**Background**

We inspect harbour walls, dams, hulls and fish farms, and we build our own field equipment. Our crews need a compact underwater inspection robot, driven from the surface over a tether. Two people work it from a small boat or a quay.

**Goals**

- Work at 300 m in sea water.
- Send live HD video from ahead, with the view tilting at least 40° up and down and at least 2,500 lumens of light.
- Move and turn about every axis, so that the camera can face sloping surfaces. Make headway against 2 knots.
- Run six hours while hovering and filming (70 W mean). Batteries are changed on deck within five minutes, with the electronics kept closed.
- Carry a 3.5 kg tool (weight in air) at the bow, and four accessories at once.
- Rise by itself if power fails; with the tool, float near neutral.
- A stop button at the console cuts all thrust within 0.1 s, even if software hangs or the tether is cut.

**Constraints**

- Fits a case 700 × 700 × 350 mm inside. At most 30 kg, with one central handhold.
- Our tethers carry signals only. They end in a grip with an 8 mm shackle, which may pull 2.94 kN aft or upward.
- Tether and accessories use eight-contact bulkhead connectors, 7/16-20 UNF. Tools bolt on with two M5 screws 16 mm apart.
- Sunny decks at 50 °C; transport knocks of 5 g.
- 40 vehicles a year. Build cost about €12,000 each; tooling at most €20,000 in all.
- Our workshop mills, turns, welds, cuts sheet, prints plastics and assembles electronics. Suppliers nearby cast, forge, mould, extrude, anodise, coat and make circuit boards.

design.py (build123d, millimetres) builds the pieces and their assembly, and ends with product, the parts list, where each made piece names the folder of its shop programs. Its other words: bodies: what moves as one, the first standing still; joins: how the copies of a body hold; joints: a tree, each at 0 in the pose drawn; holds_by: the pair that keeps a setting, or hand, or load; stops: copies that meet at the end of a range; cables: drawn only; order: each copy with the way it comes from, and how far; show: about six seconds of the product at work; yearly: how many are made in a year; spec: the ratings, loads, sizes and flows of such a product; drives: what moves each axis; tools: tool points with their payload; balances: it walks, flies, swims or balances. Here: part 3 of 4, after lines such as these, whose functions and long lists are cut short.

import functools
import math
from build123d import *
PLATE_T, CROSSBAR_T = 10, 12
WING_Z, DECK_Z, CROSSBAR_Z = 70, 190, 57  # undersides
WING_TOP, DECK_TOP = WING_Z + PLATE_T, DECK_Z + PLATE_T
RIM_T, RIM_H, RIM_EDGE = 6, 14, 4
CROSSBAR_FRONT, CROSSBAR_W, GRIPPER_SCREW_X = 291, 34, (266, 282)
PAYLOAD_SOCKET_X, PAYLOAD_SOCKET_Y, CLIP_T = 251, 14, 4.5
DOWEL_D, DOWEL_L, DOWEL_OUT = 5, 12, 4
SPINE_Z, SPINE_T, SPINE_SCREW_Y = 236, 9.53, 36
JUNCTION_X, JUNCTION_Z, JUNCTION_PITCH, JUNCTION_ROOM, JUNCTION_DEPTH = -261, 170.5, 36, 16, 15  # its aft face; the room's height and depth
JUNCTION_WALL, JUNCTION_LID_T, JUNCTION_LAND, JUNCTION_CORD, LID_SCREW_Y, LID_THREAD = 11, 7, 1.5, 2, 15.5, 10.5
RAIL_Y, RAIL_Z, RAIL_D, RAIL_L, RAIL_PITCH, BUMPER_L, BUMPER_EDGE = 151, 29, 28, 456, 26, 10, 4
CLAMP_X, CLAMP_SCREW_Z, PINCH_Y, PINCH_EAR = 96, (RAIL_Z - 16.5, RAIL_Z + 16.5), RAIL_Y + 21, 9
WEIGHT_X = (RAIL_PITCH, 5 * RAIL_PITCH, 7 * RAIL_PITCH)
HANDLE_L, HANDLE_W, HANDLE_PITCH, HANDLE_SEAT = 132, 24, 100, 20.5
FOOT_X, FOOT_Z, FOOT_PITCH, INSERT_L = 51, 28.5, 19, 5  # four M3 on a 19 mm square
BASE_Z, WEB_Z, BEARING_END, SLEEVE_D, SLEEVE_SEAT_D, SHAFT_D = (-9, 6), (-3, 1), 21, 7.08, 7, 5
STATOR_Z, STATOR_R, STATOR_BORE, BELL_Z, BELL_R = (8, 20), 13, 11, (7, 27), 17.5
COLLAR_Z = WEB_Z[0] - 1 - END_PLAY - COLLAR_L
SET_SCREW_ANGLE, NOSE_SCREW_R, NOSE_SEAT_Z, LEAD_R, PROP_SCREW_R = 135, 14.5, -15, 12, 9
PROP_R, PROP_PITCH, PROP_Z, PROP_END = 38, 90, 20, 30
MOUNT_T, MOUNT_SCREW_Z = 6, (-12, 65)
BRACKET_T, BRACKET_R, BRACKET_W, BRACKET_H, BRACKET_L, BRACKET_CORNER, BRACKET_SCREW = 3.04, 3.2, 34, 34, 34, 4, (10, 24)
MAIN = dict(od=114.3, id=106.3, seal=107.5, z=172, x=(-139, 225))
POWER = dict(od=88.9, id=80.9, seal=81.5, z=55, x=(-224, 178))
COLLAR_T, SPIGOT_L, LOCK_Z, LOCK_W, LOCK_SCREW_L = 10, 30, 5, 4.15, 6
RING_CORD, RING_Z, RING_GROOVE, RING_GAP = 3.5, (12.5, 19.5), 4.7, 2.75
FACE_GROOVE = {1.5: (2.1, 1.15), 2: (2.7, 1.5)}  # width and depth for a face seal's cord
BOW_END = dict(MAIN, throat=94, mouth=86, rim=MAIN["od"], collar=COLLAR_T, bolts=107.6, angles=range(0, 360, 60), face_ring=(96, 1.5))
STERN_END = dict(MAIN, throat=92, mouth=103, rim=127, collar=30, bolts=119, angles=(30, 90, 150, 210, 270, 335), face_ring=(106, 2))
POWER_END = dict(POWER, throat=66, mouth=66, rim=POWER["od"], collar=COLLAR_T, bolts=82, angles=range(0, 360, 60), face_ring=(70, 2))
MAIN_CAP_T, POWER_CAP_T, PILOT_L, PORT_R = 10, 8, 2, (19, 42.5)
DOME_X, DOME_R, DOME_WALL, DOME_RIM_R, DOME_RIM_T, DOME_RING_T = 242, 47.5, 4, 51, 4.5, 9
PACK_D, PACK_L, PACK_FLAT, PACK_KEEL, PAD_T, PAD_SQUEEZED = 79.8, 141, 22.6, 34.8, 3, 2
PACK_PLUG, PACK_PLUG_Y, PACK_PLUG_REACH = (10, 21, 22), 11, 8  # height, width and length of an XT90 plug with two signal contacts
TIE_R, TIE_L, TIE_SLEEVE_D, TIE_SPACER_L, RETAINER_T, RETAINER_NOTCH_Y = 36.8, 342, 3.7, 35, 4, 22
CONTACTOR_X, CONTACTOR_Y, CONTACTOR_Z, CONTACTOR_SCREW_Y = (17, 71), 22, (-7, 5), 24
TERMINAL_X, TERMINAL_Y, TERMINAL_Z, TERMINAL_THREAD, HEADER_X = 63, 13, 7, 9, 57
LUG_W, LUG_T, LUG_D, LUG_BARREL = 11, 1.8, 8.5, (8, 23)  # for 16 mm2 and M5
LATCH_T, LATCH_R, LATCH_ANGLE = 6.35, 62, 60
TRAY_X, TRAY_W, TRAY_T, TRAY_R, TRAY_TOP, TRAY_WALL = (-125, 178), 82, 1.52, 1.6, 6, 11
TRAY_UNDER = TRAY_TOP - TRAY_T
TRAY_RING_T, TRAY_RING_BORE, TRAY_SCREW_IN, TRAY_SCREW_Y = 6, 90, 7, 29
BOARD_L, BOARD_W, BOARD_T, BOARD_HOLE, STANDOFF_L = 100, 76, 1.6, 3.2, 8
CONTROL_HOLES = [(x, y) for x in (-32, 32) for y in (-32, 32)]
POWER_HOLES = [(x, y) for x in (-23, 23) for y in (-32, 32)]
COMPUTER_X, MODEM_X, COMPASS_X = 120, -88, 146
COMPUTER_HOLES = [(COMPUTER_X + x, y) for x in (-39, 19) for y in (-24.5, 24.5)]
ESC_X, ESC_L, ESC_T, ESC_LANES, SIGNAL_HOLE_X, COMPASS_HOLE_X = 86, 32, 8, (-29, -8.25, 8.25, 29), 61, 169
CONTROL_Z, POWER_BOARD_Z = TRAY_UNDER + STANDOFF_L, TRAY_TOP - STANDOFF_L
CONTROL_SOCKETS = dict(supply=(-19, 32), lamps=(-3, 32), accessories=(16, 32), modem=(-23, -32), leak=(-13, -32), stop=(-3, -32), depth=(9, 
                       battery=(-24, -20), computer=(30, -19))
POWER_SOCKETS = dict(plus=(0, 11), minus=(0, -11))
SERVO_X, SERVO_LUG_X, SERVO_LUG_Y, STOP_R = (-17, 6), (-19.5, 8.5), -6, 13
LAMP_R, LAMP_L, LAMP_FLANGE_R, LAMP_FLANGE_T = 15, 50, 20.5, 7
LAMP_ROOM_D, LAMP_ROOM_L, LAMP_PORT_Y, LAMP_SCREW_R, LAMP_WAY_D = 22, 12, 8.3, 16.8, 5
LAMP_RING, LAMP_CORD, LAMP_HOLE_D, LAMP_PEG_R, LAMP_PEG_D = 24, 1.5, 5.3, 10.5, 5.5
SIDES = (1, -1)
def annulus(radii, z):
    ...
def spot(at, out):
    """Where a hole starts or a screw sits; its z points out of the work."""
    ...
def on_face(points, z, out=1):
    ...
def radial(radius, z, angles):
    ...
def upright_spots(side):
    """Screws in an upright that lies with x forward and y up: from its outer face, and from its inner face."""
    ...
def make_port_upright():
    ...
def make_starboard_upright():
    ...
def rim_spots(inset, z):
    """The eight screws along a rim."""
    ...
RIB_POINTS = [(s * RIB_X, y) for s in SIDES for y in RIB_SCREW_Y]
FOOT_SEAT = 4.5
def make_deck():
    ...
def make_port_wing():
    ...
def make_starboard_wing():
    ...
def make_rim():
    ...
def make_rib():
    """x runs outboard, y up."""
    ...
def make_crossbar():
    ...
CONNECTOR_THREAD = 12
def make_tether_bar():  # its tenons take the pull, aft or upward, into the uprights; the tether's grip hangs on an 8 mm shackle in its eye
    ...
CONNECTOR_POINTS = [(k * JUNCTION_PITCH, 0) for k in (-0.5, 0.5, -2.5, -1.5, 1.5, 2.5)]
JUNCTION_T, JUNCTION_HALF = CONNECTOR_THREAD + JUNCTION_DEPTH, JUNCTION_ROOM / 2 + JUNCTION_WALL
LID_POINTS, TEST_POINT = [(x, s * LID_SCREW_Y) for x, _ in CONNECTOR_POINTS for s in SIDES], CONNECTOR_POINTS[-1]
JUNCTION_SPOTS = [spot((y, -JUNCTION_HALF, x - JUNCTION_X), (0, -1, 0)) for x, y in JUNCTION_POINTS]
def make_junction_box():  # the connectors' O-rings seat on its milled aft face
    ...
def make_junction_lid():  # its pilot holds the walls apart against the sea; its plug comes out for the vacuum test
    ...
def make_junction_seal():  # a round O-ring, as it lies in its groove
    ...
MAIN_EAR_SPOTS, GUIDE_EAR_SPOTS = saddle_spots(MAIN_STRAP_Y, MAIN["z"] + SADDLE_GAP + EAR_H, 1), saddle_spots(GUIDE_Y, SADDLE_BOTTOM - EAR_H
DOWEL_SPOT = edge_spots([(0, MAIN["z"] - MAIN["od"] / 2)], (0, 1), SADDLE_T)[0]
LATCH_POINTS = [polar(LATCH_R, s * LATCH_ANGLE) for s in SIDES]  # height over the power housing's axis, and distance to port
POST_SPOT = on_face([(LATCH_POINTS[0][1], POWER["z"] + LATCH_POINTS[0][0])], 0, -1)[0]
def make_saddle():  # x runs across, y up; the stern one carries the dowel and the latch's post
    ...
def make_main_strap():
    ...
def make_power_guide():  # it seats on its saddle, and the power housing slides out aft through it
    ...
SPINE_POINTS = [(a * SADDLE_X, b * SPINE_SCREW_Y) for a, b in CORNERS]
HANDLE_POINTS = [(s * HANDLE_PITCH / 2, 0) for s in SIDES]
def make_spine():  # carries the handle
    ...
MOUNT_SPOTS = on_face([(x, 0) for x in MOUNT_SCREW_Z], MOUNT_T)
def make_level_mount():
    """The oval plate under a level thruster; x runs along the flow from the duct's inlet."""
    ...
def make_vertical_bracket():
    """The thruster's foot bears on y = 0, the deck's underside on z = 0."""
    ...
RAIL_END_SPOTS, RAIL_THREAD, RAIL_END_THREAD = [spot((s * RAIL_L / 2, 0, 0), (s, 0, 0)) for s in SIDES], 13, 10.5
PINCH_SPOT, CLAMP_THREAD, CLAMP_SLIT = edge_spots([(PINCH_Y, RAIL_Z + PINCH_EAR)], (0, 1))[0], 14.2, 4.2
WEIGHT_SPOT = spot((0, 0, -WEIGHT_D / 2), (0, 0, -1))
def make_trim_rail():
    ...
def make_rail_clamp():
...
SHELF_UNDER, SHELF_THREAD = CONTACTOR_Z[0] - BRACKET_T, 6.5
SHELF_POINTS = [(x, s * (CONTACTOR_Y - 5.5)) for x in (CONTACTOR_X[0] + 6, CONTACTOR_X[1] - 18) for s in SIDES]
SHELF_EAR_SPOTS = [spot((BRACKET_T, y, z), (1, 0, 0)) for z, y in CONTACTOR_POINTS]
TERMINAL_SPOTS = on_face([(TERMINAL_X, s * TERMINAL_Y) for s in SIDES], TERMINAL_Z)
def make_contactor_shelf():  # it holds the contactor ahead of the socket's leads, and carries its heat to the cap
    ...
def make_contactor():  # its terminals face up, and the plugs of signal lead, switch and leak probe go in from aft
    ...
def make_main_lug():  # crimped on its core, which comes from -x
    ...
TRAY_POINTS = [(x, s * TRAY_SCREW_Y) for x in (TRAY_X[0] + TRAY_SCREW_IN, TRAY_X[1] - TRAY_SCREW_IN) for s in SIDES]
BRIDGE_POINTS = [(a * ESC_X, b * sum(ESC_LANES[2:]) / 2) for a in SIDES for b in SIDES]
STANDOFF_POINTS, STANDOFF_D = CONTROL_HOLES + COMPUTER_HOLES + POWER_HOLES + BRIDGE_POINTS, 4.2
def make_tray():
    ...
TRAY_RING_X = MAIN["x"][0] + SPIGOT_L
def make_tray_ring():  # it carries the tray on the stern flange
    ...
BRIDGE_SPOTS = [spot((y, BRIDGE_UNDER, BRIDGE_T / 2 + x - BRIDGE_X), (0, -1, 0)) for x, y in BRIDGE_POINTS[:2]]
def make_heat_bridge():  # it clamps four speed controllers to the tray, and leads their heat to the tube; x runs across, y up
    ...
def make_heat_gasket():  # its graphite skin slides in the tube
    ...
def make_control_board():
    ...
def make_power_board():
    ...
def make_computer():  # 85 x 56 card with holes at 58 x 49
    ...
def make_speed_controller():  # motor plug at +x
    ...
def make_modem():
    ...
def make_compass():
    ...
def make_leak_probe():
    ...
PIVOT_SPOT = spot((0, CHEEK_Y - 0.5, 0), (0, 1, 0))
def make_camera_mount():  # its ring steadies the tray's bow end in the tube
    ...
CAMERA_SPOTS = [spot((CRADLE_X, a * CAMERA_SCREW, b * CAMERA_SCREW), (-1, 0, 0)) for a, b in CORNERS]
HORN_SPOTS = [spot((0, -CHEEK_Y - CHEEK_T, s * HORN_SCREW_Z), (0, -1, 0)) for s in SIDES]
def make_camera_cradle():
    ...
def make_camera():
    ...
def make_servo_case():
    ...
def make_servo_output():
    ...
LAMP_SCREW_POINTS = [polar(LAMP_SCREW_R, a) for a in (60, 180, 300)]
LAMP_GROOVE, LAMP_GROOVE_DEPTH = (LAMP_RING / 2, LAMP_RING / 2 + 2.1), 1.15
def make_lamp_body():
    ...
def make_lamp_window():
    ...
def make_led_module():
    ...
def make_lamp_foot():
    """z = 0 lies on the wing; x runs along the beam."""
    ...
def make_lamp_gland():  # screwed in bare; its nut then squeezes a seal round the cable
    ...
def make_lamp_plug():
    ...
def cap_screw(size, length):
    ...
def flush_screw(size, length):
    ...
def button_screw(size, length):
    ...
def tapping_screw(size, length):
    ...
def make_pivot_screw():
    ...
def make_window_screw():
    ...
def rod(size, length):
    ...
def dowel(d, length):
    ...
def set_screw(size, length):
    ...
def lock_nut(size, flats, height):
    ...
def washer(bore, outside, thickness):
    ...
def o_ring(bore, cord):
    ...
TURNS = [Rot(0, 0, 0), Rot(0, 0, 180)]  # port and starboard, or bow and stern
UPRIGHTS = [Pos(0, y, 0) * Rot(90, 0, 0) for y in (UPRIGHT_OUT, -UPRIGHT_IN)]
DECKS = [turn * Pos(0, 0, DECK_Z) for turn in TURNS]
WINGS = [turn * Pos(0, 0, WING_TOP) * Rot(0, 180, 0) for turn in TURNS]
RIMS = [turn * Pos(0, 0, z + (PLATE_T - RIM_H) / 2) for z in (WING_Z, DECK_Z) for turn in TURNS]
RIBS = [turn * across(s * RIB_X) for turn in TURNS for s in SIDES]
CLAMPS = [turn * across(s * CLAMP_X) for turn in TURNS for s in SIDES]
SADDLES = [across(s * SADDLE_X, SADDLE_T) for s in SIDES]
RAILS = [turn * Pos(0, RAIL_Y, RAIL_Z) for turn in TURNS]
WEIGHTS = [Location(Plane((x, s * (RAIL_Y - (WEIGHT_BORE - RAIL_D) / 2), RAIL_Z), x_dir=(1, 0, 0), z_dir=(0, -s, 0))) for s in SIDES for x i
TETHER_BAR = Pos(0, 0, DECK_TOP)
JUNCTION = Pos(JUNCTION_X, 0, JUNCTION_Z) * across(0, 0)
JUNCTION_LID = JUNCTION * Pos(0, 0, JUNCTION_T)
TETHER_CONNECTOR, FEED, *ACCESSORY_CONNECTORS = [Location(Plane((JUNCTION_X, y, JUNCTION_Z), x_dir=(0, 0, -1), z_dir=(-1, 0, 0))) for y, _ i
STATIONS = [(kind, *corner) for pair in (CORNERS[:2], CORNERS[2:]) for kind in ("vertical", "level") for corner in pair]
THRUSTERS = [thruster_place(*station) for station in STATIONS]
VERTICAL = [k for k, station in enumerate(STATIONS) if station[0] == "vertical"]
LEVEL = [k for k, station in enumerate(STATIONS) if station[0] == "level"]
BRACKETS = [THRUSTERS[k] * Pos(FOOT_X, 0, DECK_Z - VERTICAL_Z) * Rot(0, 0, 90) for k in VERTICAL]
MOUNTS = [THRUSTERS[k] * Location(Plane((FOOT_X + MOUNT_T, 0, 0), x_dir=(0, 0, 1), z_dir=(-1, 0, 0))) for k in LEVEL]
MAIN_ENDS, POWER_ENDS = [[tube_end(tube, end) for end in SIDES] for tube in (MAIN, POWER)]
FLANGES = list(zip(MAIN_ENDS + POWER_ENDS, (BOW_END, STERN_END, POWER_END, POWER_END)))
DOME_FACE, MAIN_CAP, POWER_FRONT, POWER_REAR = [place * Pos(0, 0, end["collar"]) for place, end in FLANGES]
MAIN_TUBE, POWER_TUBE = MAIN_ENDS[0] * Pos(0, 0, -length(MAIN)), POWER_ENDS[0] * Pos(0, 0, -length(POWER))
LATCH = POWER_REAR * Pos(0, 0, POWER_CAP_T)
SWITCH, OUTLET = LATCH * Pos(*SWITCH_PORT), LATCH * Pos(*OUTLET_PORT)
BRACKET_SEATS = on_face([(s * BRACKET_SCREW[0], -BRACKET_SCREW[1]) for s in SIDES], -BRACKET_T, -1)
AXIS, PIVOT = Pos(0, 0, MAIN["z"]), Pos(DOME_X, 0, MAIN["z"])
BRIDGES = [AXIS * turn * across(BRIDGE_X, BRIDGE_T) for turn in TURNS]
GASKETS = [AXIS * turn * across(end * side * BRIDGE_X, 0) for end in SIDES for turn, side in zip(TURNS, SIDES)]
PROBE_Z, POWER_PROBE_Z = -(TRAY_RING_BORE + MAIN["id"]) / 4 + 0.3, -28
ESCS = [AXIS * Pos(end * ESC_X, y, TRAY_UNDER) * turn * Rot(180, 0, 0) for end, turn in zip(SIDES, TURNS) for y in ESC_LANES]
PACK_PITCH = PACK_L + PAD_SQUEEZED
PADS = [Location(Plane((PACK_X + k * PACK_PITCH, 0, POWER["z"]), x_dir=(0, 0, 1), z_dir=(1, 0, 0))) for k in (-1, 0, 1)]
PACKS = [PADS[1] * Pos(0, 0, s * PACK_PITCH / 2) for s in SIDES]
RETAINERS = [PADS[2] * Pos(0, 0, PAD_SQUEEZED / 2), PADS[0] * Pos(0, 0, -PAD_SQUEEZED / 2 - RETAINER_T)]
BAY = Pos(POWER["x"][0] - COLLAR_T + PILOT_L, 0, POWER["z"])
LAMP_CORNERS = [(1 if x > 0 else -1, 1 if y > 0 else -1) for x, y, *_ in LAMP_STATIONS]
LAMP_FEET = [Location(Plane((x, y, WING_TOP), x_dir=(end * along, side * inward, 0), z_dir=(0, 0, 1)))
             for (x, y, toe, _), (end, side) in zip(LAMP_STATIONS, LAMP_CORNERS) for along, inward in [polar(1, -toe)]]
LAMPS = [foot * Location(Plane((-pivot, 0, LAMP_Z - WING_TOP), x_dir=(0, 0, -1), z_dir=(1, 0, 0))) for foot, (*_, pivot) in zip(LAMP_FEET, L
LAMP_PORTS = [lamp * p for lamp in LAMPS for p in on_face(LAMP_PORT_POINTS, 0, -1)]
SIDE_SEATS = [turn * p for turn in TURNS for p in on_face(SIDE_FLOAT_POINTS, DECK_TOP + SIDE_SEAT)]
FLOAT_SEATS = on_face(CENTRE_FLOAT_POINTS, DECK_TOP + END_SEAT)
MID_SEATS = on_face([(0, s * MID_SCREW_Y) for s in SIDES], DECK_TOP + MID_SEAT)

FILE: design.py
def each(piece, places, spots=(Pos(),), lift=0):
    """Copies of a piece at each spot of each place."""
    return [place * p * Pos(0, 0, lift) * piece for place in places for p in spots]


def face_seal(place, end):
    return place * Pos(0, 0, end["collar"] - face_groove(end)[1] + end["face_ring"][1] / 2) * o_ring(*end["face_ring"])


if __name__ == "__main__":
    frame_screw, short_frame_screw, m5_washer, insert = flush_screw(5, 25), flush_screw(5, 20), washer(5.3, 10, 1), annulus((1.5, 2), (-INSERT_L, 0))
    outside, inside = zip(*[[[place * p for p in spots] for spots in upright_spots(side)] for place, side in zip(UPRIGHTS, SIDES)])
    assembly = Compound(children=[
        UPRIGHTS[0] * make_port_upright(),  # Port upright-1
        UPRIGHTS[1] * make_starboard_upright(),  # Starboard upright-1
        Pos(0, 0, CROSSBAR_Z) * make_crossbar(),  # Crossbar-1
        *each(make_saddle(), SADDLES),  # Saddle
        TETHER_BAR * make_tether_bar(),  # Tether bar-1
        *each(frame_screw, outside[0] + outside[1]),  # Cross member screw
        *each(make_rib(), RIBS),  # Rib
        WINGS[0] * make_port_wing(),  # Port wing-1
        WINGS[1] * make_starboard_wing(),  # Starboard wing-1
        *each(make_deck(), DECKS),  # Deck
        *each(frame_screw, inside[0][:4] + inside[1][:4]),  # Rib root screw
        *each(frame_screw, inside[0][4:10] + inside[1][4:10]),  # Wing root screw
        *each(frame_screw, inside[0][10:16] + inside[1][10:16]),  # Deck root screw
        *each(short_frame_screw, WINGS + DECKS, on_face(RIB_POINTS, PLATE_T)),  # Rib arm screw
        *each(make_rim(), RIMS),  # Rim
        *each(flush_screw(4, 16), RIMS, rim_spots(0, RIM_H / 2)),  # Rim screw
        *each(button_screw(5, 30), on_face([(x, 0) for x in GRIPPER_SCREW_X], CROSSBAR_Z + CROSSBAR_T)),  # Payload screw
        Pos(0, 0, CROSSBAR_Z) * make_payload_socket(),  # Payload socket-1
        *each(lock_nut(5, 8, 6.2), on_face([(x, 0) for x in GRIPPER_SCREW_X], CROSSBAR_Z - CLIP_T, -1)),  # Payload nut
        *each(make_rail_clamp(), CLAMPS),  # Rail clamp
        *each(frame_screw, inside[0][16:] + inside[1][16:]),  # Clamp root screw
        *each(cap_screw(4, 25), CLAMPS, [PINCH_SPOT]),  # Pinch screw
        *each(lock_nut(4, 7, 5), CLAMPS, [PINCH_SPOT * Rot(180, 0, 0)], 2 * PINCH_EAR),  # Pinch nut
        *each(make_trim_rail(), RAILS),  # Trim rail
        *each(make_trim_weight(), WEIGHTS),  # Trim weight
        *each(frame_screw, WEIGHTS, [WEIGHT_SPOT]),  # Weight screw
        *each(make_rail_bumper(), RAILS, RAIL_END_SPOTS),  # Rail bumper
        *each(washer(6.4, 12, 1.6), RAILS, RAIL_END_SPOTS, BUMPER_L),  # Bumper washer
        *each(cap_screw(6, 20), RAILS, RAIL_END_SPOTS, BUMPER_L + 1.6),  # Bumper screw

        *each(make_duct(), THRUSTERS),  # Duct
        *each(make_duct_lip(), THRUSTERS),  # Duct lip
        *each(insert, THRUSTERS, FOOT_SPOTS),  # Foot insert
        *each(make_stator_base(), THRUSTERS),  # Stator base
        *each(make_sleeve_bearing(), THRUSTERS, on_face([(0, 0)], BEARING_END) + on_face([(0, 0)], WEB_Z[0], -1)),  # Sleeve bearing
        *each(make_stator(), THRUSTERS),  # Thruster stator
        *each(make_rotor(), THRUSTERS),  # Thruster rotor
        *each(make_propeller_shaft(), THRUSTERS),  # Propeller shaft
        *each(make_shaft_collar(), THRUSTERS, [Rot(0, 0, SET_SCREW_ANGLE)], COLLAR_Z),  # Shaft collar
        *each(set_screw(3, 3), THRUSTERS, radial(SHAFT_RUN_D / 2 + 3, SET_SCREW_Z, [SET_SCREW_ANGLE])),  # Collar screw, thread lock
        *each(make_right_propeller(), THRUSTERS[:4]),  # Right propeller
        *each(make_left_propeller(), THRUSTERS[4:]),  # Left propeller
        *each(button_screw(3, 6), THRUSTERS, on_face(PROP_POINTS, PROP_END)),  # Propeller screw, thread lock
        *each(make_nose_cone(), THRUSTERS),  # Nose cone
        *each(tapping_screw(2.9, 13), THRUSTERS, on_face(NOSE_POINTS, NOSE_SEAT_Z, -1)),  # Nose screw
        *each(flush_screw(2.5, 10), THRUSTERS, ARM_SPOTS),  # Arm screw
        *each(make_vertical_bracket(), BRACKETS),  # Vertical bracket
        *each(button_screw(3, 8), [THRUSTERS[k] for k in VERTICAL], FOOT_SPOTS, BRACKET_T),  # Vertical foot screw
        *each(m5_washer, BRACKETS, BRACKET_SEATS),  # Bracket washer
        *each(cap_screw(5, 14), BRACKETS, BRACKET_SEATS, 1),  # Bracket screw
        *each(make_level_mount(), MOUNTS),  # Level mount
        *each(m5_washer, MOUNTS, MOUNT_SPOTS),  # Mount washer
        *each(cap_screw(5, 16), MOUNTS, MOUNT_SPOTS, 1),  # Mount screw
        *each(cap_screw(3, 16), [THRUSTERS[k] for k in LEVEL], FOOT_SPOTS, MOUNT_T + PLATE_T - FOOT_SEAT),  # Level foot screw

        MAIN_TUBE * make_main_tube(),  # Main tube-1
        MAIN_ENDS[0] * make_bow_flange(),  # Bow flange-1
        MAIN_ENDS[1] * make_stern_flange(),  # Stern flange-1
        *each(o_ring(ring_bore(MAIN), RING_CORD), MAIN_ENDS, [Pos(0, 0, -z) for z in RING_Z]),  # Main tube seal
        face_seal(*FLANGES[0]),  # Dome seal-1
        face_seal(*FLANGES[1]),  # Main cap seal-1
        DOME_FACE * make_dome(),  # Dome-1
        DOME_FACE * make_dome_ring(),  # Dome ring-1
        *each(cap_screw(3, 14), [DOME_FACE], on_face(bolt_points(BOW_END), DOME_RING_T)),  # Dome screw
        MAIN_CAP * make_main_cap(),  # Main cap-1
        *each(cap_screw(3, 16), [MAIN_CAP], on_face(bolt_points(STERN_END), MAIN_CAP_T)),  # Main cap screw
        *each(make_penetrator(), [MAIN_CAP], on_face(PENETRATOR_PORTS, MAIN_CAP_T)),  # Penetrator
        MAIN_CAP * Pos(*VENT_PORT, MAIN_CAP_T) * make_vent_plug(),  # Vent plug-1
        MAIN_CAP * Pos(*DEPTH_PORT, MAIN_CAP_T) * make_depth_sensor(),  # Depth sensor-1
        *each(hexagon_nut(10, PORT_FLATS, PORT_NUT_T), [MAIN_CAP], on_face(MAIN_PORTS, -PILOT_L, -1)),  # Penetrator nut

        *each(make_anode(), [MAIN_ENDS[1] * ANODE_SPOT, LATCH * Pos(*LATCH_POINTS[1], LATCH_T)]),  # Anode
        *each(set_screw(4, LOCK_SCREW_L), [MAIN_TUBE * p for p in lock_spots(MAIN)] + [POWER_TUBE * p for p in lock_spots(POWER)]),  # Flange lock screw
        SADDLES[1] * DOWEL_SPOT * Pos(0, 0, DOWEL_OUT - DOWEL_L) * dowel(DOWEL_D, DOWEL_L),  # Saddle dowel-1
        *each(make_main_strap(), SADDLES),  # Main strap
        *each(cap_screw(5, 25), SADDLES, MAIN_EAR_SPOTS),  # Strap screw
        JUNCTION * make_junction_box(),  # Junction box-1
        TETHER_CONNECTOR * make_connector(),  # Tether connector-1
        *each(make_connector(), ACCESSORY_CONNECTORS),  # Accessory connector
        FEED * make_feed_socket(),  # Feed socket-1
        FEED * make_feed_plug(),  # Feed plug-1
        JUNCTION_LID * Pos(0, 0, JUNCTION_CORD / 2 - FACE_GROOVE[JUNCTION_CORD][1]) * make_junction_seal(),  # Junction seal-1
        JUNCTION_LID * make_junction_lid(),  # Junction lid-1
        *each(button_screw(3, 16), [JUNCTION_LID], on_face(LID_POINTS, JUNCTION_LID_T)),  # Lid screw
        JUNCTION_LID * Pos(*TEST_POINT, JUNCTION_LID_T) * make_lamp_plug(),  # Test plug-1
        *each(m5_washer, [JUNCTION], JUNCTION_SPOTS),  # Junction washer
        *each(cap_screw(5, 60), [JUNCTION], JUNCTION_SPOTS, 1),  # Junction screw, thread lock

        AXIS * make_tray(),  # Tray-1
        AXIS * make_tray_ring(),  # Tray ring-1
        *each(tapping_screw(2.9, 9.5), [AXIS], on_face(TRAY_POINTS, TRAY_TOP)),  # Tray screw
        *each(cap_screw(3, 10), MAIN_ENDS[1:], on_face(INNER_POINTS, -SPIGOT_L - TRAY_RING_T, -1)),  # Tray ring screw
        *each(washer(3, STANDOFF_D, STANDOFF_L), [AXIS], on_face(CONTROL_HOLES + COMPUTER_HOLES, TRAY_UNDER) + on_face(POWER_HOLES + BRIDGE_POINTS, TRAY_TOP, -1)),  # Standoff
        AXIS * Pos(0, 0, CONTROL_Z) * make_control_board(),  # Control board-1
        AXIS * Pos(0, 0, POWER_BOARD_Z) * Rot(180, 0, 0) * make_power_board(),  # Power board-1
        AXIS * Pos(COMPUTER_X, 0, CONTROL_Z) * make_computer(),  # Video computer-1
        *each(cap_screw(3, 8), [AXIS], on_face(CONTROL_HOLES + COMPUTER_HOLES, CONTROL_Z) + on_face(POWER_HOLES, POWER_BOARD_Z, -1), BOARD_T),  # Board screw
        *each(make_speed_controller(), ESCS),  # Speed controller
        *each(make_heat_bridge(), BRIDGES),  # Heat bridge
        *each(make_heat_gasket(), GASKETS),  # Heat gasket
        *each(cap_screw(3, 14), BRIDGES, BRIDGE_SPOTS),  # Bridge screw
        AXIS * Pos(MODEM_X, 0, TRAY_TOP) * make_modem(),  # Tether modem-1
        AXIS * Pos(COMPASS_X, 0, TRAY_UNDER) * Rot(180, 0, 0) * make_compass(),  # Heading sensor-1
        *each(make_leak_probe(), [AXIS * spot((TRAY_RING_X + TRAY_RING_T, 0, PROBE_Z), (1, 0, 0)), POWER_REAR * spot((POWER_PROBE_Z, 0, -PILOT_L), (0, 0, -1))]),  # Leak probe

        PIVOT * make_camera_mount(),  # Camera mount-1
        PIVOT * make_servo_case(),  # Tilt servo-1
        PIVOT * make_servo_output(),  # Tilt servo output-1
        *each(tapping_screw(2.2, 6.5), [PIVOT], [spot((x, SERVO_LUG_Y - 2, 0), (0, -1, 0)) for x in SERVO_LUG_X]),  # Servo screw
        PIVOT * make_camera_cradle(),  # Camera cradle-1
        PIVOT * make_camera(),  # Camera-1
        *each(cap_screw(2, 6), [PIVOT], CAMERA_SPOTS + HORN_SPOTS),  # Cradle screw
        PIVOT * PIVOT_SPOT * insert,  # Pivot insert-1
        PIVOT * PIVOT_SPOT * make_pivot_screw(),  # Pivot screw, thread lock-1

        POWER_TUBE * make_power_tube(),  # Power tube-1
        *each(make_power_flange(), POWER_ENDS),  # Power flange
        *each(o_ring(ring_bore(POWER), RING_CORD), POWER_ENDS, [Pos(0, 0, -z) for z in RING_Z]),  # Power tube seal
        *[face_seal(*flange) for flange in FLANGES[2:]],  # Power face seal
        POWER_FRONT * make_power_front_cap(),  # Power front cap-1
        POWER_REAR * make_power_rear_cap(),  # Power rear cap-1
        *each(cap_screw(3, 14), [POWER_FRONT * p for p in on_face(bolt_points(POWER_END), POWER_CAP_T)] + [LATCH * p for p in on_face(PLAIN_SCREW_POINTS, 0)]),  # Power cap screw
        LATCH * make_latch_plate(),  # Latch plate-1
        *each(cap_screw(3, 20), [LATCH], on_face(LATCH_SCREW_POINTS, LATCH_T)),  # Latch plate screw
        OUTLET * make_power_socket(),  # Power socket-1
        OUTLET * spot((0, 0, -POWER_CAP_T - PILOT_L), (0, 0, -1)) * hexagon_nut(OUTLET_THREAD, OUTLET_FLATS, PORT_NUT_T),  # Power socket nut-1
        OUTLET * make_power_plug(),  # Power plug-1
        LATCH * Pos(*RELIEF_PORT) * make_relief_valve(),  # Relief valve-1
        SWITCH * make_main_switch(),  # Main switch-1
        SWITCH * make_switch_knob(),  # Switch knob-1
        BAY * make_contactor_shelf(),  # Contactor shelf-1
        *each(cap_screw(3, 8), [BAY], SHELF_EAR_SPOTS),  # Shelf screw
        BAY * make_contactor(),  # Battery contactor-1
        *each(cap_screw(3, 8), [BAY], on_face(SHELF_POINTS, SHELF_UNDER, -1)),  # Contactor screw
        *each(make_main_lug(), [BAY], TERMINAL_SPOTS),  # Main lug
        *each(m5_washer, [BAY], TERMINAL_SPOTS, LUG_T),  # Terminal washer
        *each(cap_screw(5, 10), [BAY], TERMINAL_SPOTS, LUG_T + 1),  # Terminal screw
        *each(make_battery_pack(), PACKS),  # Battery pack
        *each(make_pack_plug(), PACKS, [PACK_SOCKET]),  # Pack plug
        *each(make_battery_pad(), PADS),  # Battery pad
        *each(rod(3, TIE_L), POWER_ENDS[1:], on_face(TIE_POINTS, INNER_THREAD - 1 - SPIGOT_L)),  # Tie rod, thread lock
        *each(washer(3.2, 6, TIE_SPACER_L), POWER_ENDS[1:], on_face(TIE_POINTS, -SPIGOT_L, -1)),  # Tie rod spacer
        *each(washer(3.1, TIE_SLEEVE_D, 2 * PACK_PITCH + PAD_SQUEEZED - 0.2), RETAINERS[1:], on_face(TIE_POINTS, RETAINER_T)),  # Tie rod sleeve
        *each(make_pack_retainer(), RETAINERS),  # Pack retainer
        *each(lock_nut(3, 5.5, 4), RETAINERS[:1], on_face(TIE_POINTS, RETAINER_T)),  # Tie nut
        *each(make_power_guide(), SADDLES),  # Power guide
        *each(m5_washer, SADDLES, GUIDE_EAR_SPOTS),  # Guide washer
        *each(cap_screw(5, 25), SADDLES, GUIDE_EAR_SPOTS, 1),  # Guide screw, thread lock
        SADDLES[1] * POST_SPOT * make_latch_post(),  # Latch post, thread lock-1
        LATCH * Pos(*LATCH_POINTS[0], LATCH_T) * make_thumb_screw(),  # Thumb screw-1

        *each(make_lamp_body(), LAMPS),  # Lamp body
        *each(make_led_module(), LAMPS, lift=LAMP_L - LAMP_ROOM_L),  # LED module
        *each(o_ring(LAMP_RING, LAMP_CORD), LAMPS, lift=LAMP_L - LAMP_GROOVE_DEPTH + LAMP_CORD / 2),  # Lamp seal
        *each(make_lamp_window(), LAMPS, lift=LAMP_L),  # Lamp window
        *each(make_window_screw(), LAMPS, on_face(LAMP_SCREW_POINTS, LAMP_L)),  # Window screw
        *each(make_lamp_gland(), LAMP_PORTS[:4] + LAMP_PORTS[5:]),  # Lamp gland
        LAMP_PORTS[4] * make_lamp_plug(),  # Lamp plug-1
        *each(make_lamp_foot(), LAMP_FEET),  # Lamp foot
        *each(washer(5.3, 15, 1.2), LAMP_FEET, on_face([(0, 0)], -PLATE_T, -1)),  # Lamp washer
        *each(button_screw(5, 30), LAMP_FEET, on_face([(0, 0)], -PLATE_T, -1), 1.2),  # Lamp screw, thread lock

        Pos(0, 0, SPINE_Z) * make_spine(),  # Spine-1
        *each(short_frame_screw, on_face(SPINE_POINTS, SPINE_Z + SPINE_T)),  # Spine screw
        *each(make_side_float(), TURNS, lift=DECK_TOP),  # Side float
        Pos(0, 0, DECK_TOP) * make_centre_float(),  # Centre float-1
        *each(m5_washer, SIDE_SEATS + FLOAT_SEATS + MID_SEATS),  # Float washer
        *each(cap_screw(5, 40), SIDE_SEATS, lift=1),  # Side float screw
        *each(cap_screw(5, 45), FLOAT_SEATS, lift=1),  # Float screw
        *each(cap_screw(5, 70), MID_SEATS, lift=1),  # Long float screw
        Pos(0, 0, SPINE_Z + SPINE_T) * make_handle(),  # Handle-1
        *each(cap_screw(6, 30), on_face(HANDLE_POINTS, SPINE_Z + SPINE_T + HANDLE_SEAT)),  # Handle screw
    ])


# Cables

def lead(d, *corners, finish="black rubber", on=("frame", "frame"), bend=6):
    """A cable along straight runs; each corner takes the largest radius that its runs leave room for, up to bend diameters."""
    points = [Vector(c) for c in corners]
    runs = [b - a for a, b in zip(points, points[1:])]
    turns = [0, *[math.tan(math.radians(a.get_angle(b)) / 2) for a, b in zip(runs, runs[1:])], 0]
    room = [run.length / max(a + b, 1e-6) for run, a, b in zip(runs, turns, turns[1:])]
    reach = [0, *[turn * min(a, b, bend * d) for turn, a, b in zip(turns[1:], room, room[1:])], 0]
    through = []
    for k, run in enumerate(runs):
        way = run.normalized()
        body = on[0] if k == 0 else on[1] if k == len(runs) - 1 else "frame"
        ends = [points[k] + way * reach[k], points[k + 1] - way * reach[k + 1]]
        through += [[body, [round(v, 2) for v in p], [round(v, 3) for v in way]] for p in ends[:1 + ((ends[1] - ends[0]).length > 0.5)]]
    return {"d": d, "finish": finish, "through": through}


def at(place, x=0, y=0, z=0):
    return (place * Pos(x, y, z)).position


def dry(x, y, z):
    """A point in the electronics housing, its height from the axis."""
    return x, y, MAIN["z"] + z


CAP_OUT = MAIN["x"][0] - STERN_END["collar"] - MAIN_CAP_T
CAP_IN = CAP_OUT + PORT_REACH  # where the fittings end inside
BEHIND, FAR_BEHIND, PLUG_Z = CAP_OUT - 36, CAP_OUT - 43, CONTROL_Z + BOARD_T + 8
THRUSTER_CABLE, LAMP_CABLE, MAIN_CORE = 6.3, 4.5, 6.9


def into_port(place, x):
    z, y = place
    return dry(x, y, z), dry(CAP_IN, y, z)


def thruster_cable(k):
    """From the stator through the nose cone and the upright's window, aft through the saddle and round into the cap."""
    kind, end, side = STATIONS[k]
    level, fore = kind == "level", end > 0
    inner, turn = level == fore, FAR_BEHIND if level and not fore else BEHIND
    y, z = side * (72 if inner else 82), 137 if fore else 126
    place = THRUSTER_PORTS[4 * (side < 0) + 2 * fore + inner]
    start = [at(THRUSTERS[k], LEAD_R, 0, STATOR_Z[0] - 1.5), at(THRUSTERS[k], LEAD_R, 0, -58)]
    window = [(end * 126, side * 152, 116), (end * 126, y, 116 if fore else z)] if level else [(end * 106, side * 162, z), (end * 106, y, z)]
    aft = [(40, y, z)] if level and fore else []
    if level and not fore:
        window = [(end * 120, side * 152, 116), (end * 120, y, z)]
    return lead(THRUSTER_CABLE, *start, *window, *aft, (turn, y, z), *into_port(place, turn), bend=3.6)


def motor_lead(k):
    """The three phases from a penetrator to their speed controller; their bullet plugs pass the cap's hole and the nut."""
    z, y = THRUSTER_PORTS[k]
    outer, fore = divmod(k % 4, 2)
    lane, plug, tip = math.copysign(ESC_LANES[2 + outer], y), TRAY_UNDER - 11.5, ESC_X + ESC_L / 2
    if not fore:
        x = CAP_IN + (14 if outer else 21)
        return lead(4, *from_port((z, y), x), dry(x, lane, plug), dry(-tip, lane, plug))
    low = -32 if outer else -37
    aside = [dry(-122, math.copysign(38, y), -17), dry(30, math.copysign(38, y), -17), dry(64, lane, low)] if outer else [dry(-122, lane, low)]
    return lead(4, *from_port((z, y)), *aside, dry(tip + 17, lane, low), dry(tip + 17, lane, plug), dry(tip, lane, plug))


def to_control(d, socket, height, *corners, pin=0, finish="black rubber"):
    """A lead that comes down into one of the control board's upright sockets."""
    x, y = CONTROL_SOCKETS[socket]
    return lead(d, *corners, dry(x + pin, y, height), dry(x + pin, y, PLUG_Z), finish=finish)


def from_port(place, x=CAP_IN + 12, aside=0):
    z, y = place
    return dry(CAP_IN, y + aside, z), dry(x, y + aside, z)


def lamp_end(k, reach):
    """From a lamp's board out through its gland."""
    return at(LAMP_PORTS[k], z=LAMP_ROOM_L - LAMP_L), at(LAMP_PORTS[k], z=GLAND_H + reach)


def bay(x, y, z):
    return at(BAY, x, y, z)


def pack_leads(k):
    """Plus, minus and the thermistor's pair, from the contactor through the retainer's notch to a pack's plug; the bow pack's pass the stern pack's socket."""
    side, top, low, high = SIDES[k], CONTACTOR_Z[1], PACK_FLAT + 3.5, PACK_FLAT + 7
    lane, notch, plug = side * 15.75, SPIGOT_L + COLLAR_T + TIE_SPACER_L - 4, at(PACKS[k] * PACK_SOCKET, z=-PACK_PLUG[2]) - BAY.position

    def onward(y, z):
        return bay(notch, lane + y, z), bay(plug.X - (55, 35)[k], lane + y, z), bay(plug.X - 12, plug.Y + y, z), bay(plug.X, plug.Y + y, z)

    return [lead(5, bay(27, side * 18.5, top), bay(27, side * 18.5, low), *onward(side * 2.75, low)[1:], finish=POLES[k], bend=4.1),
            lead(5, bay(32.5, side * 18.5, top), bay(32.5, side * 18.5, 20.5), bay(57, side * 13, 20.5), *onward(-side * 2.75, low), finish=POLES[1 - k], bend=3),
            lead(1.6, bay(50, side * 6, top), bay(50, side * 6, high), *onward(0, high), finish="white rubber")]


def splice(start, end, z, finish):
    """A bundle in the junction box, from one connector's tails to another's."""
    way = math.copysign(1.5, end - start)
    return lead(2.5, *[at(JUNCTION, CONNECTOR_POINTS[0][0] + k * JUNCTION_PITCH + y, z, CONNECTOR_THREAD + x) for k, y, x in ((start, way, 0), (start, way, 10), (end, -way, 10), (end, -way, 0))], finish=finish)


OUTLET_IN = OUTLET_REACH - POWER_CAP_T - PILOT_L  # where the socket's leads start in the bay
BOOT, FEED_END = at(OUTLET, PLUG_BOOT, 0, PLUG_AXIS), at(FEED, FEED_BOOT, 0, FEED_AXIS)
UNDER_JUNCTION = JUNCTION_Z - JUNCTION_HALF - 5
SIGNAL_Z, POLES = CONTROL_Z + BOARD_T + 2.5, ("red rubber", "black rubber")
COMPUTER_BACK, COMPUTER_FRONT = COMPUTER_X - 42, COMPUTER_X + 42.5

# The wet cables are tied to the uprights' windows and the saddles, clear of the propellers; the ties are left out
# Rails:
#   14.8 V, 136 A peak: two packs, each with its own 80 A fuse and plug -> contactor (200 A, 150 A fuse) -> keyed plug (160 A) and 16 mm2 cores -> power board
#   14.8 V, 8 x 17 A peak: power board's XT30 sockets -> eight 30 A speed controllers -> three-core cables -> stators
#   14.8 V, 15 A fused, worked by the main switch alone: contactor's auxiliary output -> signal cable -> control board, with a fuse in a holder for each branch:
#     5 A for the lamps (3 x 1 A, dimmed by a PWM core); 5 A for the five accessory connectors (RS485); 2 A for the tether modem and the converter
#   5 V, 2 A: converter -> controller, tilt servo, video computer with camera and heading sensor, depth sensor, leak probes
# The signal cable also carries the contactor's enable and current monitor, both packs' thermistors and the power housing's leak probe; the charger takes the same socket.
# The feed lead, potted in the cap and plugged into the junction box, has four pairs: accessories' supply, RS485, tether modem and stop.
# Stop: the console sends +-15 V at 2 kHz through its button and a pair of the tether. Only that wave lights the optocoupler in the contactor's enable line (5 mA, where
#   0.9 are needed); the vehicle puts no voltage on the pair, and neither direct current nor a swing under 20 V gets through. So the button, or a pair that is cut or
#   shorted, takes the power off all eight drives within 2 ms, whatever the program does, and sea water can't bridge it; so does the watchdog, which resets the
#   controller. Video and lamps stay on. The main switch cuts every rail.
CABLES = [
    *[thruster_cable(k) for k in range(len(STATIONS))],
    *[motor_lead(k) for k in range(len(THRUSTER_PORTS))],
    *[lead(4.5, dry(s * BOARD_L / 2, y, POWER_BOARD_Z - BOARD_T - 2.5), dry(s * 55, y, POWER_BOARD_Z - BOARD_T - 2.5), dry(s * 65, y, -1.2), dry(s * (ESC_X - ESC_L / 2), y, -1.2), finish="red rubber") for s in SIDES for y in ESC_LANES],
    *[lead(1.6, dry(s * (ESC_X - ESC_L / 2), y, 3), dry(s * SIGNAL_HOLE_X, y, 3), dry(s * SIGNAL_HOLE_X, y, SIGNAL_Z), dry(s * BOARD_L / 2, y, SIGNAL_Z), finish="white rubber") for s in SIDES for y in ESC_LANES],
    # the packs are plugged in while they lie open on their tie rods
    *pack_leads(0), *pack_leads(1),
    *[lead(1.6, *[p + (0, s, 0) for p in (at(SWITCH, z=-VALVE_REACH), bay(28, *SWITCH_PORT[::-1]), bay(38, -CONTACTOR_Y - 6, -14), bay(44, -CONTACTOR_Y - 3, 0), bay(HEADER_X, -CONTACTOR_Y - 3, 0))], finish=finish)
      for s, finish in zip(SIDES, POLES)],
    lead(1.6, bay(4, 0, POWER_PROBE_Z), bay(18, 0, POWER_PROBE_Z), bay(38, CONTACTOR_Y + 6, -14), bay(44, CONTACTOR_Y + 3, 0), bay(HEADER_X, CONTACTOR_Y + 3, 0)),
    # main cores, plus and minus, and the signal cable: socket to contactor, plug to cap under the junction box, and on to the power board's two-hole lugs
    *[lead(MAIN_CORE, *[bay(x, s * 4, OUTLET_PORT[0] + 2) for x in (OUTLET_IN, 15)], *[bay(TERMINAL_X - LUG_BARREL[1] - x, s * TERMINAL_Y, TERMINAL_Z + LUG_D / 2) for x in (8, 0)], finish=finish)
      for s, finish in zip(SIDES, POLES)],
    lead(4, *[bay(x, 0, OUTLET_PORT[0] - 5 + z) for x, z in ((OUTLET_IN, 0), (22, 0), (37, 12), (52, 0), (HEADER_X, 0))], finish="white rubber"),
    *[lead(MAIN_CORE, BOOT + (-3, s * 4, 0), (BOOT.X - 3, s * 4, UNDER_JUNCTION), (CAP_OUT - 41, place[1], UNDER_JUNCTION), *into_port(place, CAP_OUT - 22), bend=3.3) for s, place in zip(SIDES, SUPPLY_PORTS)],
    lead(THRUSTER_CABLE, BOOT + (4, 0, 0), (BOOT.X + 4, 0, UNDER_JUNCTION - 10), (BEHIND, 0, UNDER_JUNCTION - 10), *into_port(SIGNAL_PORT, BEHIND), bend=3.3),
    *[lead(MAIN_CORE, *from_port(place, POWER_SOCKETS[pole][0]), finish=finish) for place, pole, finish in zip(SUPPLY_PORTS, POWER_SOCKETS, POLES)],
    to_control(3.4, "supply", 36, *from_port(SIGNAL_PORT, aside=1.7), dry(-126, 7, 33), dry(-90, 9, 36), dry(-44, 32, 36), finish="red rubber"),
    to_control(3, "battery", 34, *from_port(SIGNAL_PORT, aside=-1.7), dry(-126, -7, 32), dry(-90, -12, 34)),
    # lamps in a chain: cap, port bow, starboard bow, stern
    lead(LAMP_CABLE, *lamp_end(0, 26), (150, 200, 98), (112, 150, 104), (112, 80, 110), (FAR_BEHIND, 80, 112), *into_port(LAMP_PORT, FAR_BEHIND), on=("lamp 1", "frame")),
    lead(LAMP_CABLE, *lamp_end(1, 15), (158, 194, 100), (124, 150, 106), (124, -150, 106), (158, -194, 100), *lamp_end(2, 15)[::-1], on=("lamp 1", "lamp 2"), bend=3.5),
    lead(LAMP_CABLE, *lamp_end(3, 26), (150, -200, 98), (112, -150, 104), (112, -84, 110), (-112, -84, 110), (-112, -150, 104), (-132, -214, 110), *lamp_end(5, 17)[::-1], on=("lamp 2", "lamp 3"), bend=3.5),
    to_control(2.6, "lamps", 38, *from_port(LAMP_PORT, -70), dry(-62, 34, -35), dry(-54, 47, -12), dry(-44, 45, 16), dry(-26, 40, 30), dry(-16, 32, 38)),
    # the feed lead hangs in a loop under the junction box, so that its plug draws off; the payload's lead runs from the cap to the bow
    lead(THRUSTER_CABLE, FEED_END, FEED_END - (0, 0, 37), (BEHIND, FEED_PORT[1], UNDER_JUNCTION - 2), *into_port(FEED_PORT, BEHIND), bend=3.3),
    splice(1, 0, 1.5, "blue rubber"), *[splice(start, end, -1.5, "red rubber") for start, end in ((1, 2), (2, 3), (1, -1), (-1, -2))],
    lead(4, *into_port(PAYLOAD_PORT, BEHIND)[::-1], (BEHIND, -24, 111), (-170, -70, 111), (178, -70, 111), (222, -52, 128),
         (PAYLOAD_SOCKET_X - 8, -34, CROSSBAR_Z - 6), (PAYLOAD_SOCKET_X, -PAYLOAD_SOCKET_Y, CROSSBAR_Z - 6), bend=5),
    to_control(3, "accessories", 37, *from_port(FEED_PORT, -135, 2), dry(-114, 18, 24), dry(-60, 18, 26), dry(-34, 18, 37), dry(-6, 19, 37), pin=2),
    to_control(3, "accessories", 37, *from_port(PAYLOAD_PORT, -152), dry(-140, 0, 13), dry(-134, 25, 18), dry(-112, 22, 25), dry(-60, 22, 26), dry(-34, 22, 37), dry(-6, 23, 37), pin=-2),
    lead(2.5, *from_port(FEED_PORT, -134, -0.8), dry(-122, 0, TRAY_TOP + 13.5), dry(MODEM_X - 20, 0, TRAY_TOP + 13.5), finish="blue rubber"),
    to_control(2, "stop", 35, *from_port(FEED_PORT, -142, -3), dry(-132, -14, 8), dry(-114, -22, 22), dry(-70, -24, 26), dry(-44, -26, 35), dry(-20, -26, 35), finish="yellow rubber"),
    to_control(2, "depth", 36, *from_port(DEPTH_PORT, -98), dry(-60, -12, 42), dry(-10, -20, 38)),
    to_control(1.6, "leak", 33, dry(TRAY_RING_X + TRAY_RING_T + 4, 0, PROBE_Z), dry(-66, 0, PROBE_Z), dry(-60, -34, -36), dry(-54, -47, -10), dry(-46, -45, 20), dry(-28, -38, 33)),
    to_control(2, "modem", 29, dry(MODEM_X + 20, -18.5, 12), dry(-60, -18.5, 12), dry(-54, -18.5, 26), dry(-40, -32, 29)),
    lead(4, dry(MODEM_X + 20, 0, 23), dry(-58, 0, 23), dry(-42, 0, 29), dry(4, 0, 29), dry(34, 0, 42), dry(COMPUTER_FRONT + 16, 0, 42), dry(COMPUTER_FRONT + 16, 18, 21), dry(COMPUTER_FRONT, 18, 21), finish="blue rubber"),
    to_control(2.4, "computer", 32, dry(COMPUTER_BACK, -12, 20), dry(66, -12, 20), dry(54, -14, 32)),
    lead(2, dry(COMPASS_X + 13, 0, 0), dry(COMPASS_HOLE_X + 2, 0, 0), dry(COMPASS_HOLE_X + 2, 0, 20), dry(COMPUTER_FRONT, 0, 20)),
    # servo and camera ride on the tray, so their leads are plugged with the tube off; the camera's lies in a loop for the tilt
    *[to_control(1.3, "servo", 34, dry(DOME_X + SERVO_X[0], 6 + k, 4), dry(DOME_X - 28, 6 + k, 4), dry(DOME_X - 36, 6 + k, 24), dry(186, -8 + k, 34), dry(110, -8 + k, 34), dry(72, -30 + k, 34),
                 pin=-2 * k, finish=f"{colour} rubber") for k, colour in ((-1.3, "black"), (0, "red"), (1.3, "yellow"))],
    lead(2.5, dry(DOME_X + 22, 0, 16), dry(DOME_X + 22, 0, 27), dry(DOME_X + 2, 0, 36), dry(DOME_X - 25, 0, 34), dry(192, -16, 37), dry(168, -20, 41), dry(130, -20, 41),
         dry(130, -36, 27), dry(177, -35, 21), dry(177, -18, 21), dry(COMPUTER_FRONT, -18, 21), on=("camera", "frame")),
]


# Order of assembly

def one(name, k=0):
    return f"{name}-{k + 1}"


def lot(name, count, k=0, first=0):
    """The k-th set of count copies."""
    return [one(name, first + k * count + n) for n in range(count)]


def way(place):
    return [round(v, 4) + 0.0 for v in Plane(place).z_dir]


def put(copies, direction, travel):
    return {"put": [copies] if isinstance(copies, str) else copies, "from": list(direction), "travel": travel}


def put_each(copies, places, travel):
    """Screws that each come their own way."""
    return [put(copy, way(place), travel) for copy, place in zip(copies, places)]


def group(name, first, *steps):
    return {"group": name, "steps": [{"put": [first]}, *steps]}


def back(direction):
    return [0.0 - v for v in direction]


FORE, AFT, PORT, STARBOARD, ABOVE, BELOW = [1, 0, 0], [-1, 0, 0], [0, 1, 0], [0, -1, 0], [0, 0, 1], [0, 0, -1]
WING_COPIES = ["Port wing-1", "Starboard wing-1"]
PROPELLERS = lot("Right propeller", 4) + lot("Left propeller", 4)


def thruster_steps(k):
    place = THRUSTERS[k]
    tail, foot = way(place), way(place * FOOT_SPOTS[0])
    nose = back(tail)
    bracket = [put(one("Vertical bracket", n), foot, 20) for n, v in enumerate(VERTICAL) if v == k] + [put(lot("Vertical foot screw", 4, n), foot, 15) for n, v in enumerate(VERTICAL) if v == k]
    return [group(f"rotor {k + 1}", one("Thruster rotor", k), put(one("Propeller shaft", k), tail, 45)),
            group(f"duct {k + 1}", one("Duct", k), put(one("Duct lip", k), nose, 10), put(lot("Foot insert", 4, k), foot, 10)),
            group(f"thruster {k + 1}", one("Stator base", k), put(one("Sleeve bearing", 2 * k), tail, 10), put(one("Sleeve bearing", 2 * k + 1), nose, 15),
                  put(one("Thruster stator", k), tail, 20), put(f"@rotor {k + 1}", tail, 40), put(one("Shaft collar", k), nose, 12),
                  put(one("Collar screw, thread lock", k), way(place * radial(1, 0, [SET_SCREW_ANGLE])[0]), 22), put(PROPELLERS[k], tail, 25), put(lot("Propeller screw, thread lock", 2, k), tail, 10),
                  put(one("Nose cone", k), nose, 10), put(lot("Nose screw", 2, k), nose, 30), put(f"@duct {k + 1}", tail, 40),
                  *put_each(lot("Arm screw", 4, k), [place * p for p in ARM_SPOTS], 15), *bracket)]


LAMP_FITTINGS = [lot("Lamp gland", 2), lot("Lamp gland", 2, 1), ["Lamp plug-1", "Lamp gland-5"]]

def lamp_steps(k):
    """A lamp is closed beside the frame, once its cables are threaded and joined to its module; then it goes on its foot."""
    beam, (end, side) = way(LAMPS[k]), LAMP_CORNERS[k]
    aside = [round(v, 1) for v in 90 * end * side * Plane(LAMP_FEET[k]).y_dir]
    return [group(f"lamp unit {k + 1}", one("Lamp body", k), *[put(copy, back(beam), 12) for copy in LAMP_FITTINGS[k]],
                  put(one("LED module", k), beam, 15), put(one("Lamp seal", k), beam, 5), put(one("Lamp window", k), beam, 10), put(lot("Window screw", 3, k), beam, 15)),
            {"put": [one("Lamp foot", k)], "path": [[0, 0, 8], aside]}, {"put": [f"@lamp unit {k + 1}"], "path": [[0, 0, 4], aside]},
            put(one("Lamp washer", k), BELOW, 5), put(one("Lamp screw, thread lock", k), BELOW, 35)]


def rim_steps(k, outboard):
    return [put(one("Rim", k), outboard, 180), *put_each(lot("Rim screw", 8, k), [RIMS[k] * p for p in rim_spots(0, RIM_H / 2)], 20)]


def side_steps(k):
    """The wing and the deck of one side, each with what it carries."""
    side, outboard = SIDES[k], (PORT, STARBOARD)[k]
    wing, deck = rim_steps(k, outboard), rim_steps(k + 2, outboard)
    for n, t in enumerate(LEVEL):
        if STATIONS[t][2] == side:
            wing += [put(one("Level mount", n), ABOVE, 15), put(lot("Mount washer", 2, n), ABOVE, 5), put(lot("Mount screw", 2, n), ABOVE, 20),
                     put(f"@thruster {t + 1}", ABOVE, 30), put(lot("Level foot screw", 4, n), BELOW, 25)]
    for n, t in enumerate(VERTICAL):
        if STATIONS[t][2] == side:
            deck += [put(f"@thruster {t + 1}", BELOW, 70), put(lot("Bracket washer", 2, n), BELOW, 5), put(lot("Bracket screw", 2, n), BELOW, 15)]
    return [group(f"wing {k + 1}", WING_COPIES[k], *wing), group(f"deck {k + 1}", one("Deck", k), *deck)]


def seal_steps(housing, k, face_seal, outward):
    return [*[put(one(f"{housing} tube seal", 2 * k + n), back(outward), 25) for n in range(2)], put(face_seal, outward, 5)]


def lock_steps(k):
    """The four lock screws of one flange: the main housing's stern and bow, then the power housing's."""
    spots = [MAIN_TUBE * p for p in lock_spots(MAIN)] + [POWER_TUBE * p for p in lock_spots(POWER)]
    return put_each(lot("Flange lock screw", len(LOCK_ANGLES), k), spots[k * len(LOCK_ANGLES):], 12)


def frame_steps(k):
    """One side is built on its upright, while the upright's inner face is free."""
    outboard, inboard = (PORT, STARBOARD)[k], (STARBOARD, PORT)[k]
    return group(f"side {k + 1}", ("Port upright-1", "Starboard upright-1")[k], put(lot("Rib", 2, k), outboard, 20), put(lot("Rib root screw", 4, k), inboard, 30),
                 put(f"@wing {k + 1}", outboard, 200), put(lot("Wing root screw", 6, k), inboard, 30), put(lot("Rib arm screw", 4, k), BELOW, 25),
                 put(f"@deck {k + 1}", outboard, 220), put(lot("Deck root screw", 6, k), inboard, 30), put(lot("Rib arm screw", 4, k + 2), ABOVE, 25),
                 put(f"@rail {k + 1}", outboard, 60), put(lot("Clamp root screw", 4, k), inboard, 30))


def cross_screw_steps(k):
    """The crossbar's screws go in under the wing, the saddles' between wing and deck, the tether bar's over the deck."""
    screws, out = lot("Cross member screw", 8, k), [0, 30 * SIDES[k], 0]
    return [{"put": screws[:2], "path": [out, [80, 0, -40]]}, put(screws[2:6], (PORT, STARBOARD)[k], 200), {"put": screws[6:], "path": [out, [0, 0, 80]]}]


def rail_steps(k):
    clamps, bumpers = [], []
    for m, end in enumerate((FORE, AFT)[::SIDES[k]], 2 * k):
        clamps += [put(one("Rail clamp", m), end, 145), put(one("Pinch screw", m), ABOVE, 30), put(one("Pinch nut", m), BELOW, 12)]
        bumpers += [put(one("Rail bumper", m), end, 10), put(one("Bumper washer", m), end, 5), put(one("Bumper screw", m), end, 25)]
    outboard = (PORT, STARBOARD)[k]
    return group(f"rail {k + 1}", one("Trim rail", k), *clamps, *bumpers, put(lot("Trim weight", len(WEIGHT_X), k), outboard, 45), put(lot("Weight screw", len(WEIGHT_X), k), outboard, 30))


def bridge_steps(k):
    return group(f"bridge {k + 1}", one("Heat bridge", k), put(one("Heat gasket", 2 * k), PORT, 10), put(one("Heat gasket", 2 * k + 1), STARBOARD, 10))


# Once the frame stands, each cable is threaded, penetrator first, through the windows and the saddles' ways to the loose stern cap.
# For service the centre float comes off, the bow strap is slackened and four lock screws come out: the tube slides off forward.
# The contactor is wired on the bench, on the loose cap, and then goes through the flange's throat with its pack leads ahead.
# The junction box is wired and tested on the bench. It comes off with its plug and two screws, and then leaves the cap's screws free.
# Each housing is one conductor with its anode. Threads, the lands under the screws' heads and the lock grooves' floors are masked at anodising, and their screws go in with
#   conductive zinc paste: anode - stern flange - cap screws - main cap, and stern flange - lock screws - tube - lock screws - bow flange - dome screws - dome ring;
#   anode - latch plate - rear cap - screws - flange - lock screws - tube - lock screws - flange - screws - front cap. Each reads under 1 ohm to its anode
# The wet screws in saddles, straps, spine and tether bar go in with isolating paste.
ORDER = [
    *[step for k in range(len(STATIONS)) for step in thruster_steps(k)],
    *side_steps(0), *side_steps(1), rail_steps(0), rail_steps(1), frame_steps(0), frame_steps(1),
    group("cradle", "Camera cradle-1", put("Camera-1", FORE, 10), put(lot("Cradle screw", 4), AFT, 30)),
    group("tilt", "Camera mount-1", put("Pivot insert-1", PORT, 10), put(["Tilt servo-1", "Tilt servo output-1"], STARBOARD, 50), put(lot("Servo screw", 2), STARBOARD, 25), put("@cradle", FORE, 30),
          put(lot("Cradle screw", 2, first=4), STARBOARD, 10), put("Pivot screw, thread lock-1", PORT, 15)),
    bridge_steps(0), bridge_steps(1),
    group("tray", "Tray-1", put(lot("Standoff", 8), BELOW, 12), put(lot("Standoff", 8, 1), ABOVE, 12),
          put("Tray ring-1", AFT, 25), put("@tilt", FORE, 25), put(lot("Tray screw", 4), ABOVE, 12),
          put("Control board-1", ABOVE, 15), put("Video computer-1", ABOVE, 15), put(lot("Board screw", 8), ABOVE, 20),
          put("Power board-1", BELOW, 15), put(lot("Board screw", 4, first=8), BELOW, 10),
          put(lot("Speed controller", 8) + ["Heading sensor-1"], BELOW, 20), put("Tether modem-1", [0.6, 0, 0.8], 25), put("Leak probe-1", FORE, 10)),
    group("stern end", "Stern flange-1", *seal_steps("Main", 1, "Main cap seal-1", AFT), put("Anode-1", way(MAIN_ENDS[1] * ANODE_SPOT), 10), put("@tray", FORE, 20), put(lot("Tray ring screw", 4), FORE, 14),
          put("@bridge 1", BELOW, 45), put("@bridge 2", BELOW, 45), put(lot("Bridge screw", 4), BELOW, 20)),
    group("main cap", "Main cap-1", put(lot("Penetrator", len(PENETRATOR_PORTS)) + ["Depth sensor-1", "Vent plug-1"], AFT, 35), put(lot("Penetrator nut", len(MAIN_PORTS)), FORE, 10)),
    group("junction", "Junction box-1", put(["Tether connector-1", "Feed socket-1", *lot("Accessory connector", 4)], AFT, 15), put("Junction seal-1", FORE, 5), put("Junction lid-1", FORE, 10),
          put(lot("Lid screw", len(LID_POINTS)), FORE, 20), put("Test plug-1", FORE, 12)),
    group("bow end", "Bow flange-1", *seal_steps("Main", 0, "Dome seal-1", FORE), put("Dome-1", FORE, 55), put("Dome ring-1", FORE, 60), put(lot("Dome screw", 6), FORE, 20)),
    group("main tube", "Main tube-1", put("@bow end", FORE, 45), *lock_steps(1)),
    group("power cap", "Power rear cap-1", put(["Relief valve-1", "Main switch-1", "Switch knob-1"], AFT, 15), put("Power socket-1", AFT, 20), put(["Power socket nut-1", "Leak probe-2"], FORE, 10),
          put("Contactor shelf-1", FORE, 10), put(lot("Shelf screw", 2), FORE, 75), put("Battery contactor-1", ABOVE, 20), put(lot("Contactor screw", 4), BELOW, 12),
          put(lot("Main lug", 2), ABOVE, 10), put(lot("Terminal washer", 2), ABOVE, 10), put(lot("Terminal screw", 2), ABOVE, 15)),
    group("stern pack", "Battery pack-2", put("Battery pad-1", AFT, 5), put("Battery pad-2", FORE, 5)),
    group("bow pack", "Battery pack-1", put("Battery pad-3", FORE, 5)),
    group("cartridge", "Power flange-2", *seal_steps("Power", 1, "Power face seal-2", AFT), put("@power cap", AFT, 80), put(lot("Power cap screw", 3, first=6), AFT, 20),
          put("Latch plate-1", AFT, 30), put(lot("Latch plate screw", 3), AFT, 25), put("Anode-2", AFT, 10), put(lot("Tie rod, thread lock", 3), FORE, 10), put(lot("Tie rod spacer", 3), FORE, 345),
          put("Pack retainer-2", FORE, 310), put(lot("Tie rod sleeve", 3), FORE, 305), put("@stern pack", FORE, 305), put("@bow pack", FORE, 165), put("Pack retainer-1", FORE, 15),
          put(lot("Tie nut", 3), FORE, 12), put(lot("Pack plug", 2), AFT, 12)),
    group("power bow end", "Power flange-1", *seal_steps("Power", 0, "Power face seal-1", FORE), put("Power front cap-1", FORE, 10), put(lot("Power cap screw", 6), FORE, 20)),
    group("power housing", "Power tube-1", put("@cartridge", AFT, 375), put("@power bow end", FORE, 35), *lock_steps(2), *lock_steps(3)),
    group("stern saddle", "Saddle-2", put("Saddle dowel-1", ABOVE, 12), put("Latch post, thread lock-1", AFT, 15)),
    {"put": ["@side 1"]},
    put(["Crossbar-1", "Saddle-1", "Tether bar-1"], STARBOARD, 30), put("@stern saddle", STARBOARD, 30), *cross_screw_steps(0),
    put("@side 2", STARBOARD, 40), *cross_screw_steps(1),
    put(lot("Payload screw", 2), ABOVE, 35), put("Payload socket-1", BELOW, 20), put(lot("Payload nut", 2), BELOW, 15),
    put(lot("Power guide", 2), BELOW, 55), put(lot("Guide washer", 4), BELOW, 5), put(lot("Guide screw, thread lock", 4), BELOW, 45),
    put("@stern end", ABOVE, 160), put("Main strap-2", ABOVE, 100), put(lot("Strap screw", 2, 1), ABOVE, 80),
    {"put": ["@main cap"], "path": [[-12, 0, 0], [0, 0, -37], [-140, 0, 0]]},  # in under the tether bar, then up to the flange
    put(lot("Main cap screw", 6), AFT, 20), {"put": ["@junction"], "path": [[0, 0, -2], [-70, 0, 0]]},
    put(lot("Junction washer", 2), BELOW, 5), put(lot("Junction screw, thread lock", 2), BELOW, 62), put("Feed plug-1", AFT, 15),
    *[step for k in range(len(LAMPS)) for step in lamp_steps(k)],
    put("@main tube", FORE, 440), *lock_steps(0), put("Main strap-1", ABOVE, 100), put(lot("Strap screw", 2), ABOVE, 80),
    put("Spine-1", ABOVE, 40), put(lot("Spine screw", 4), ABOVE, 25),
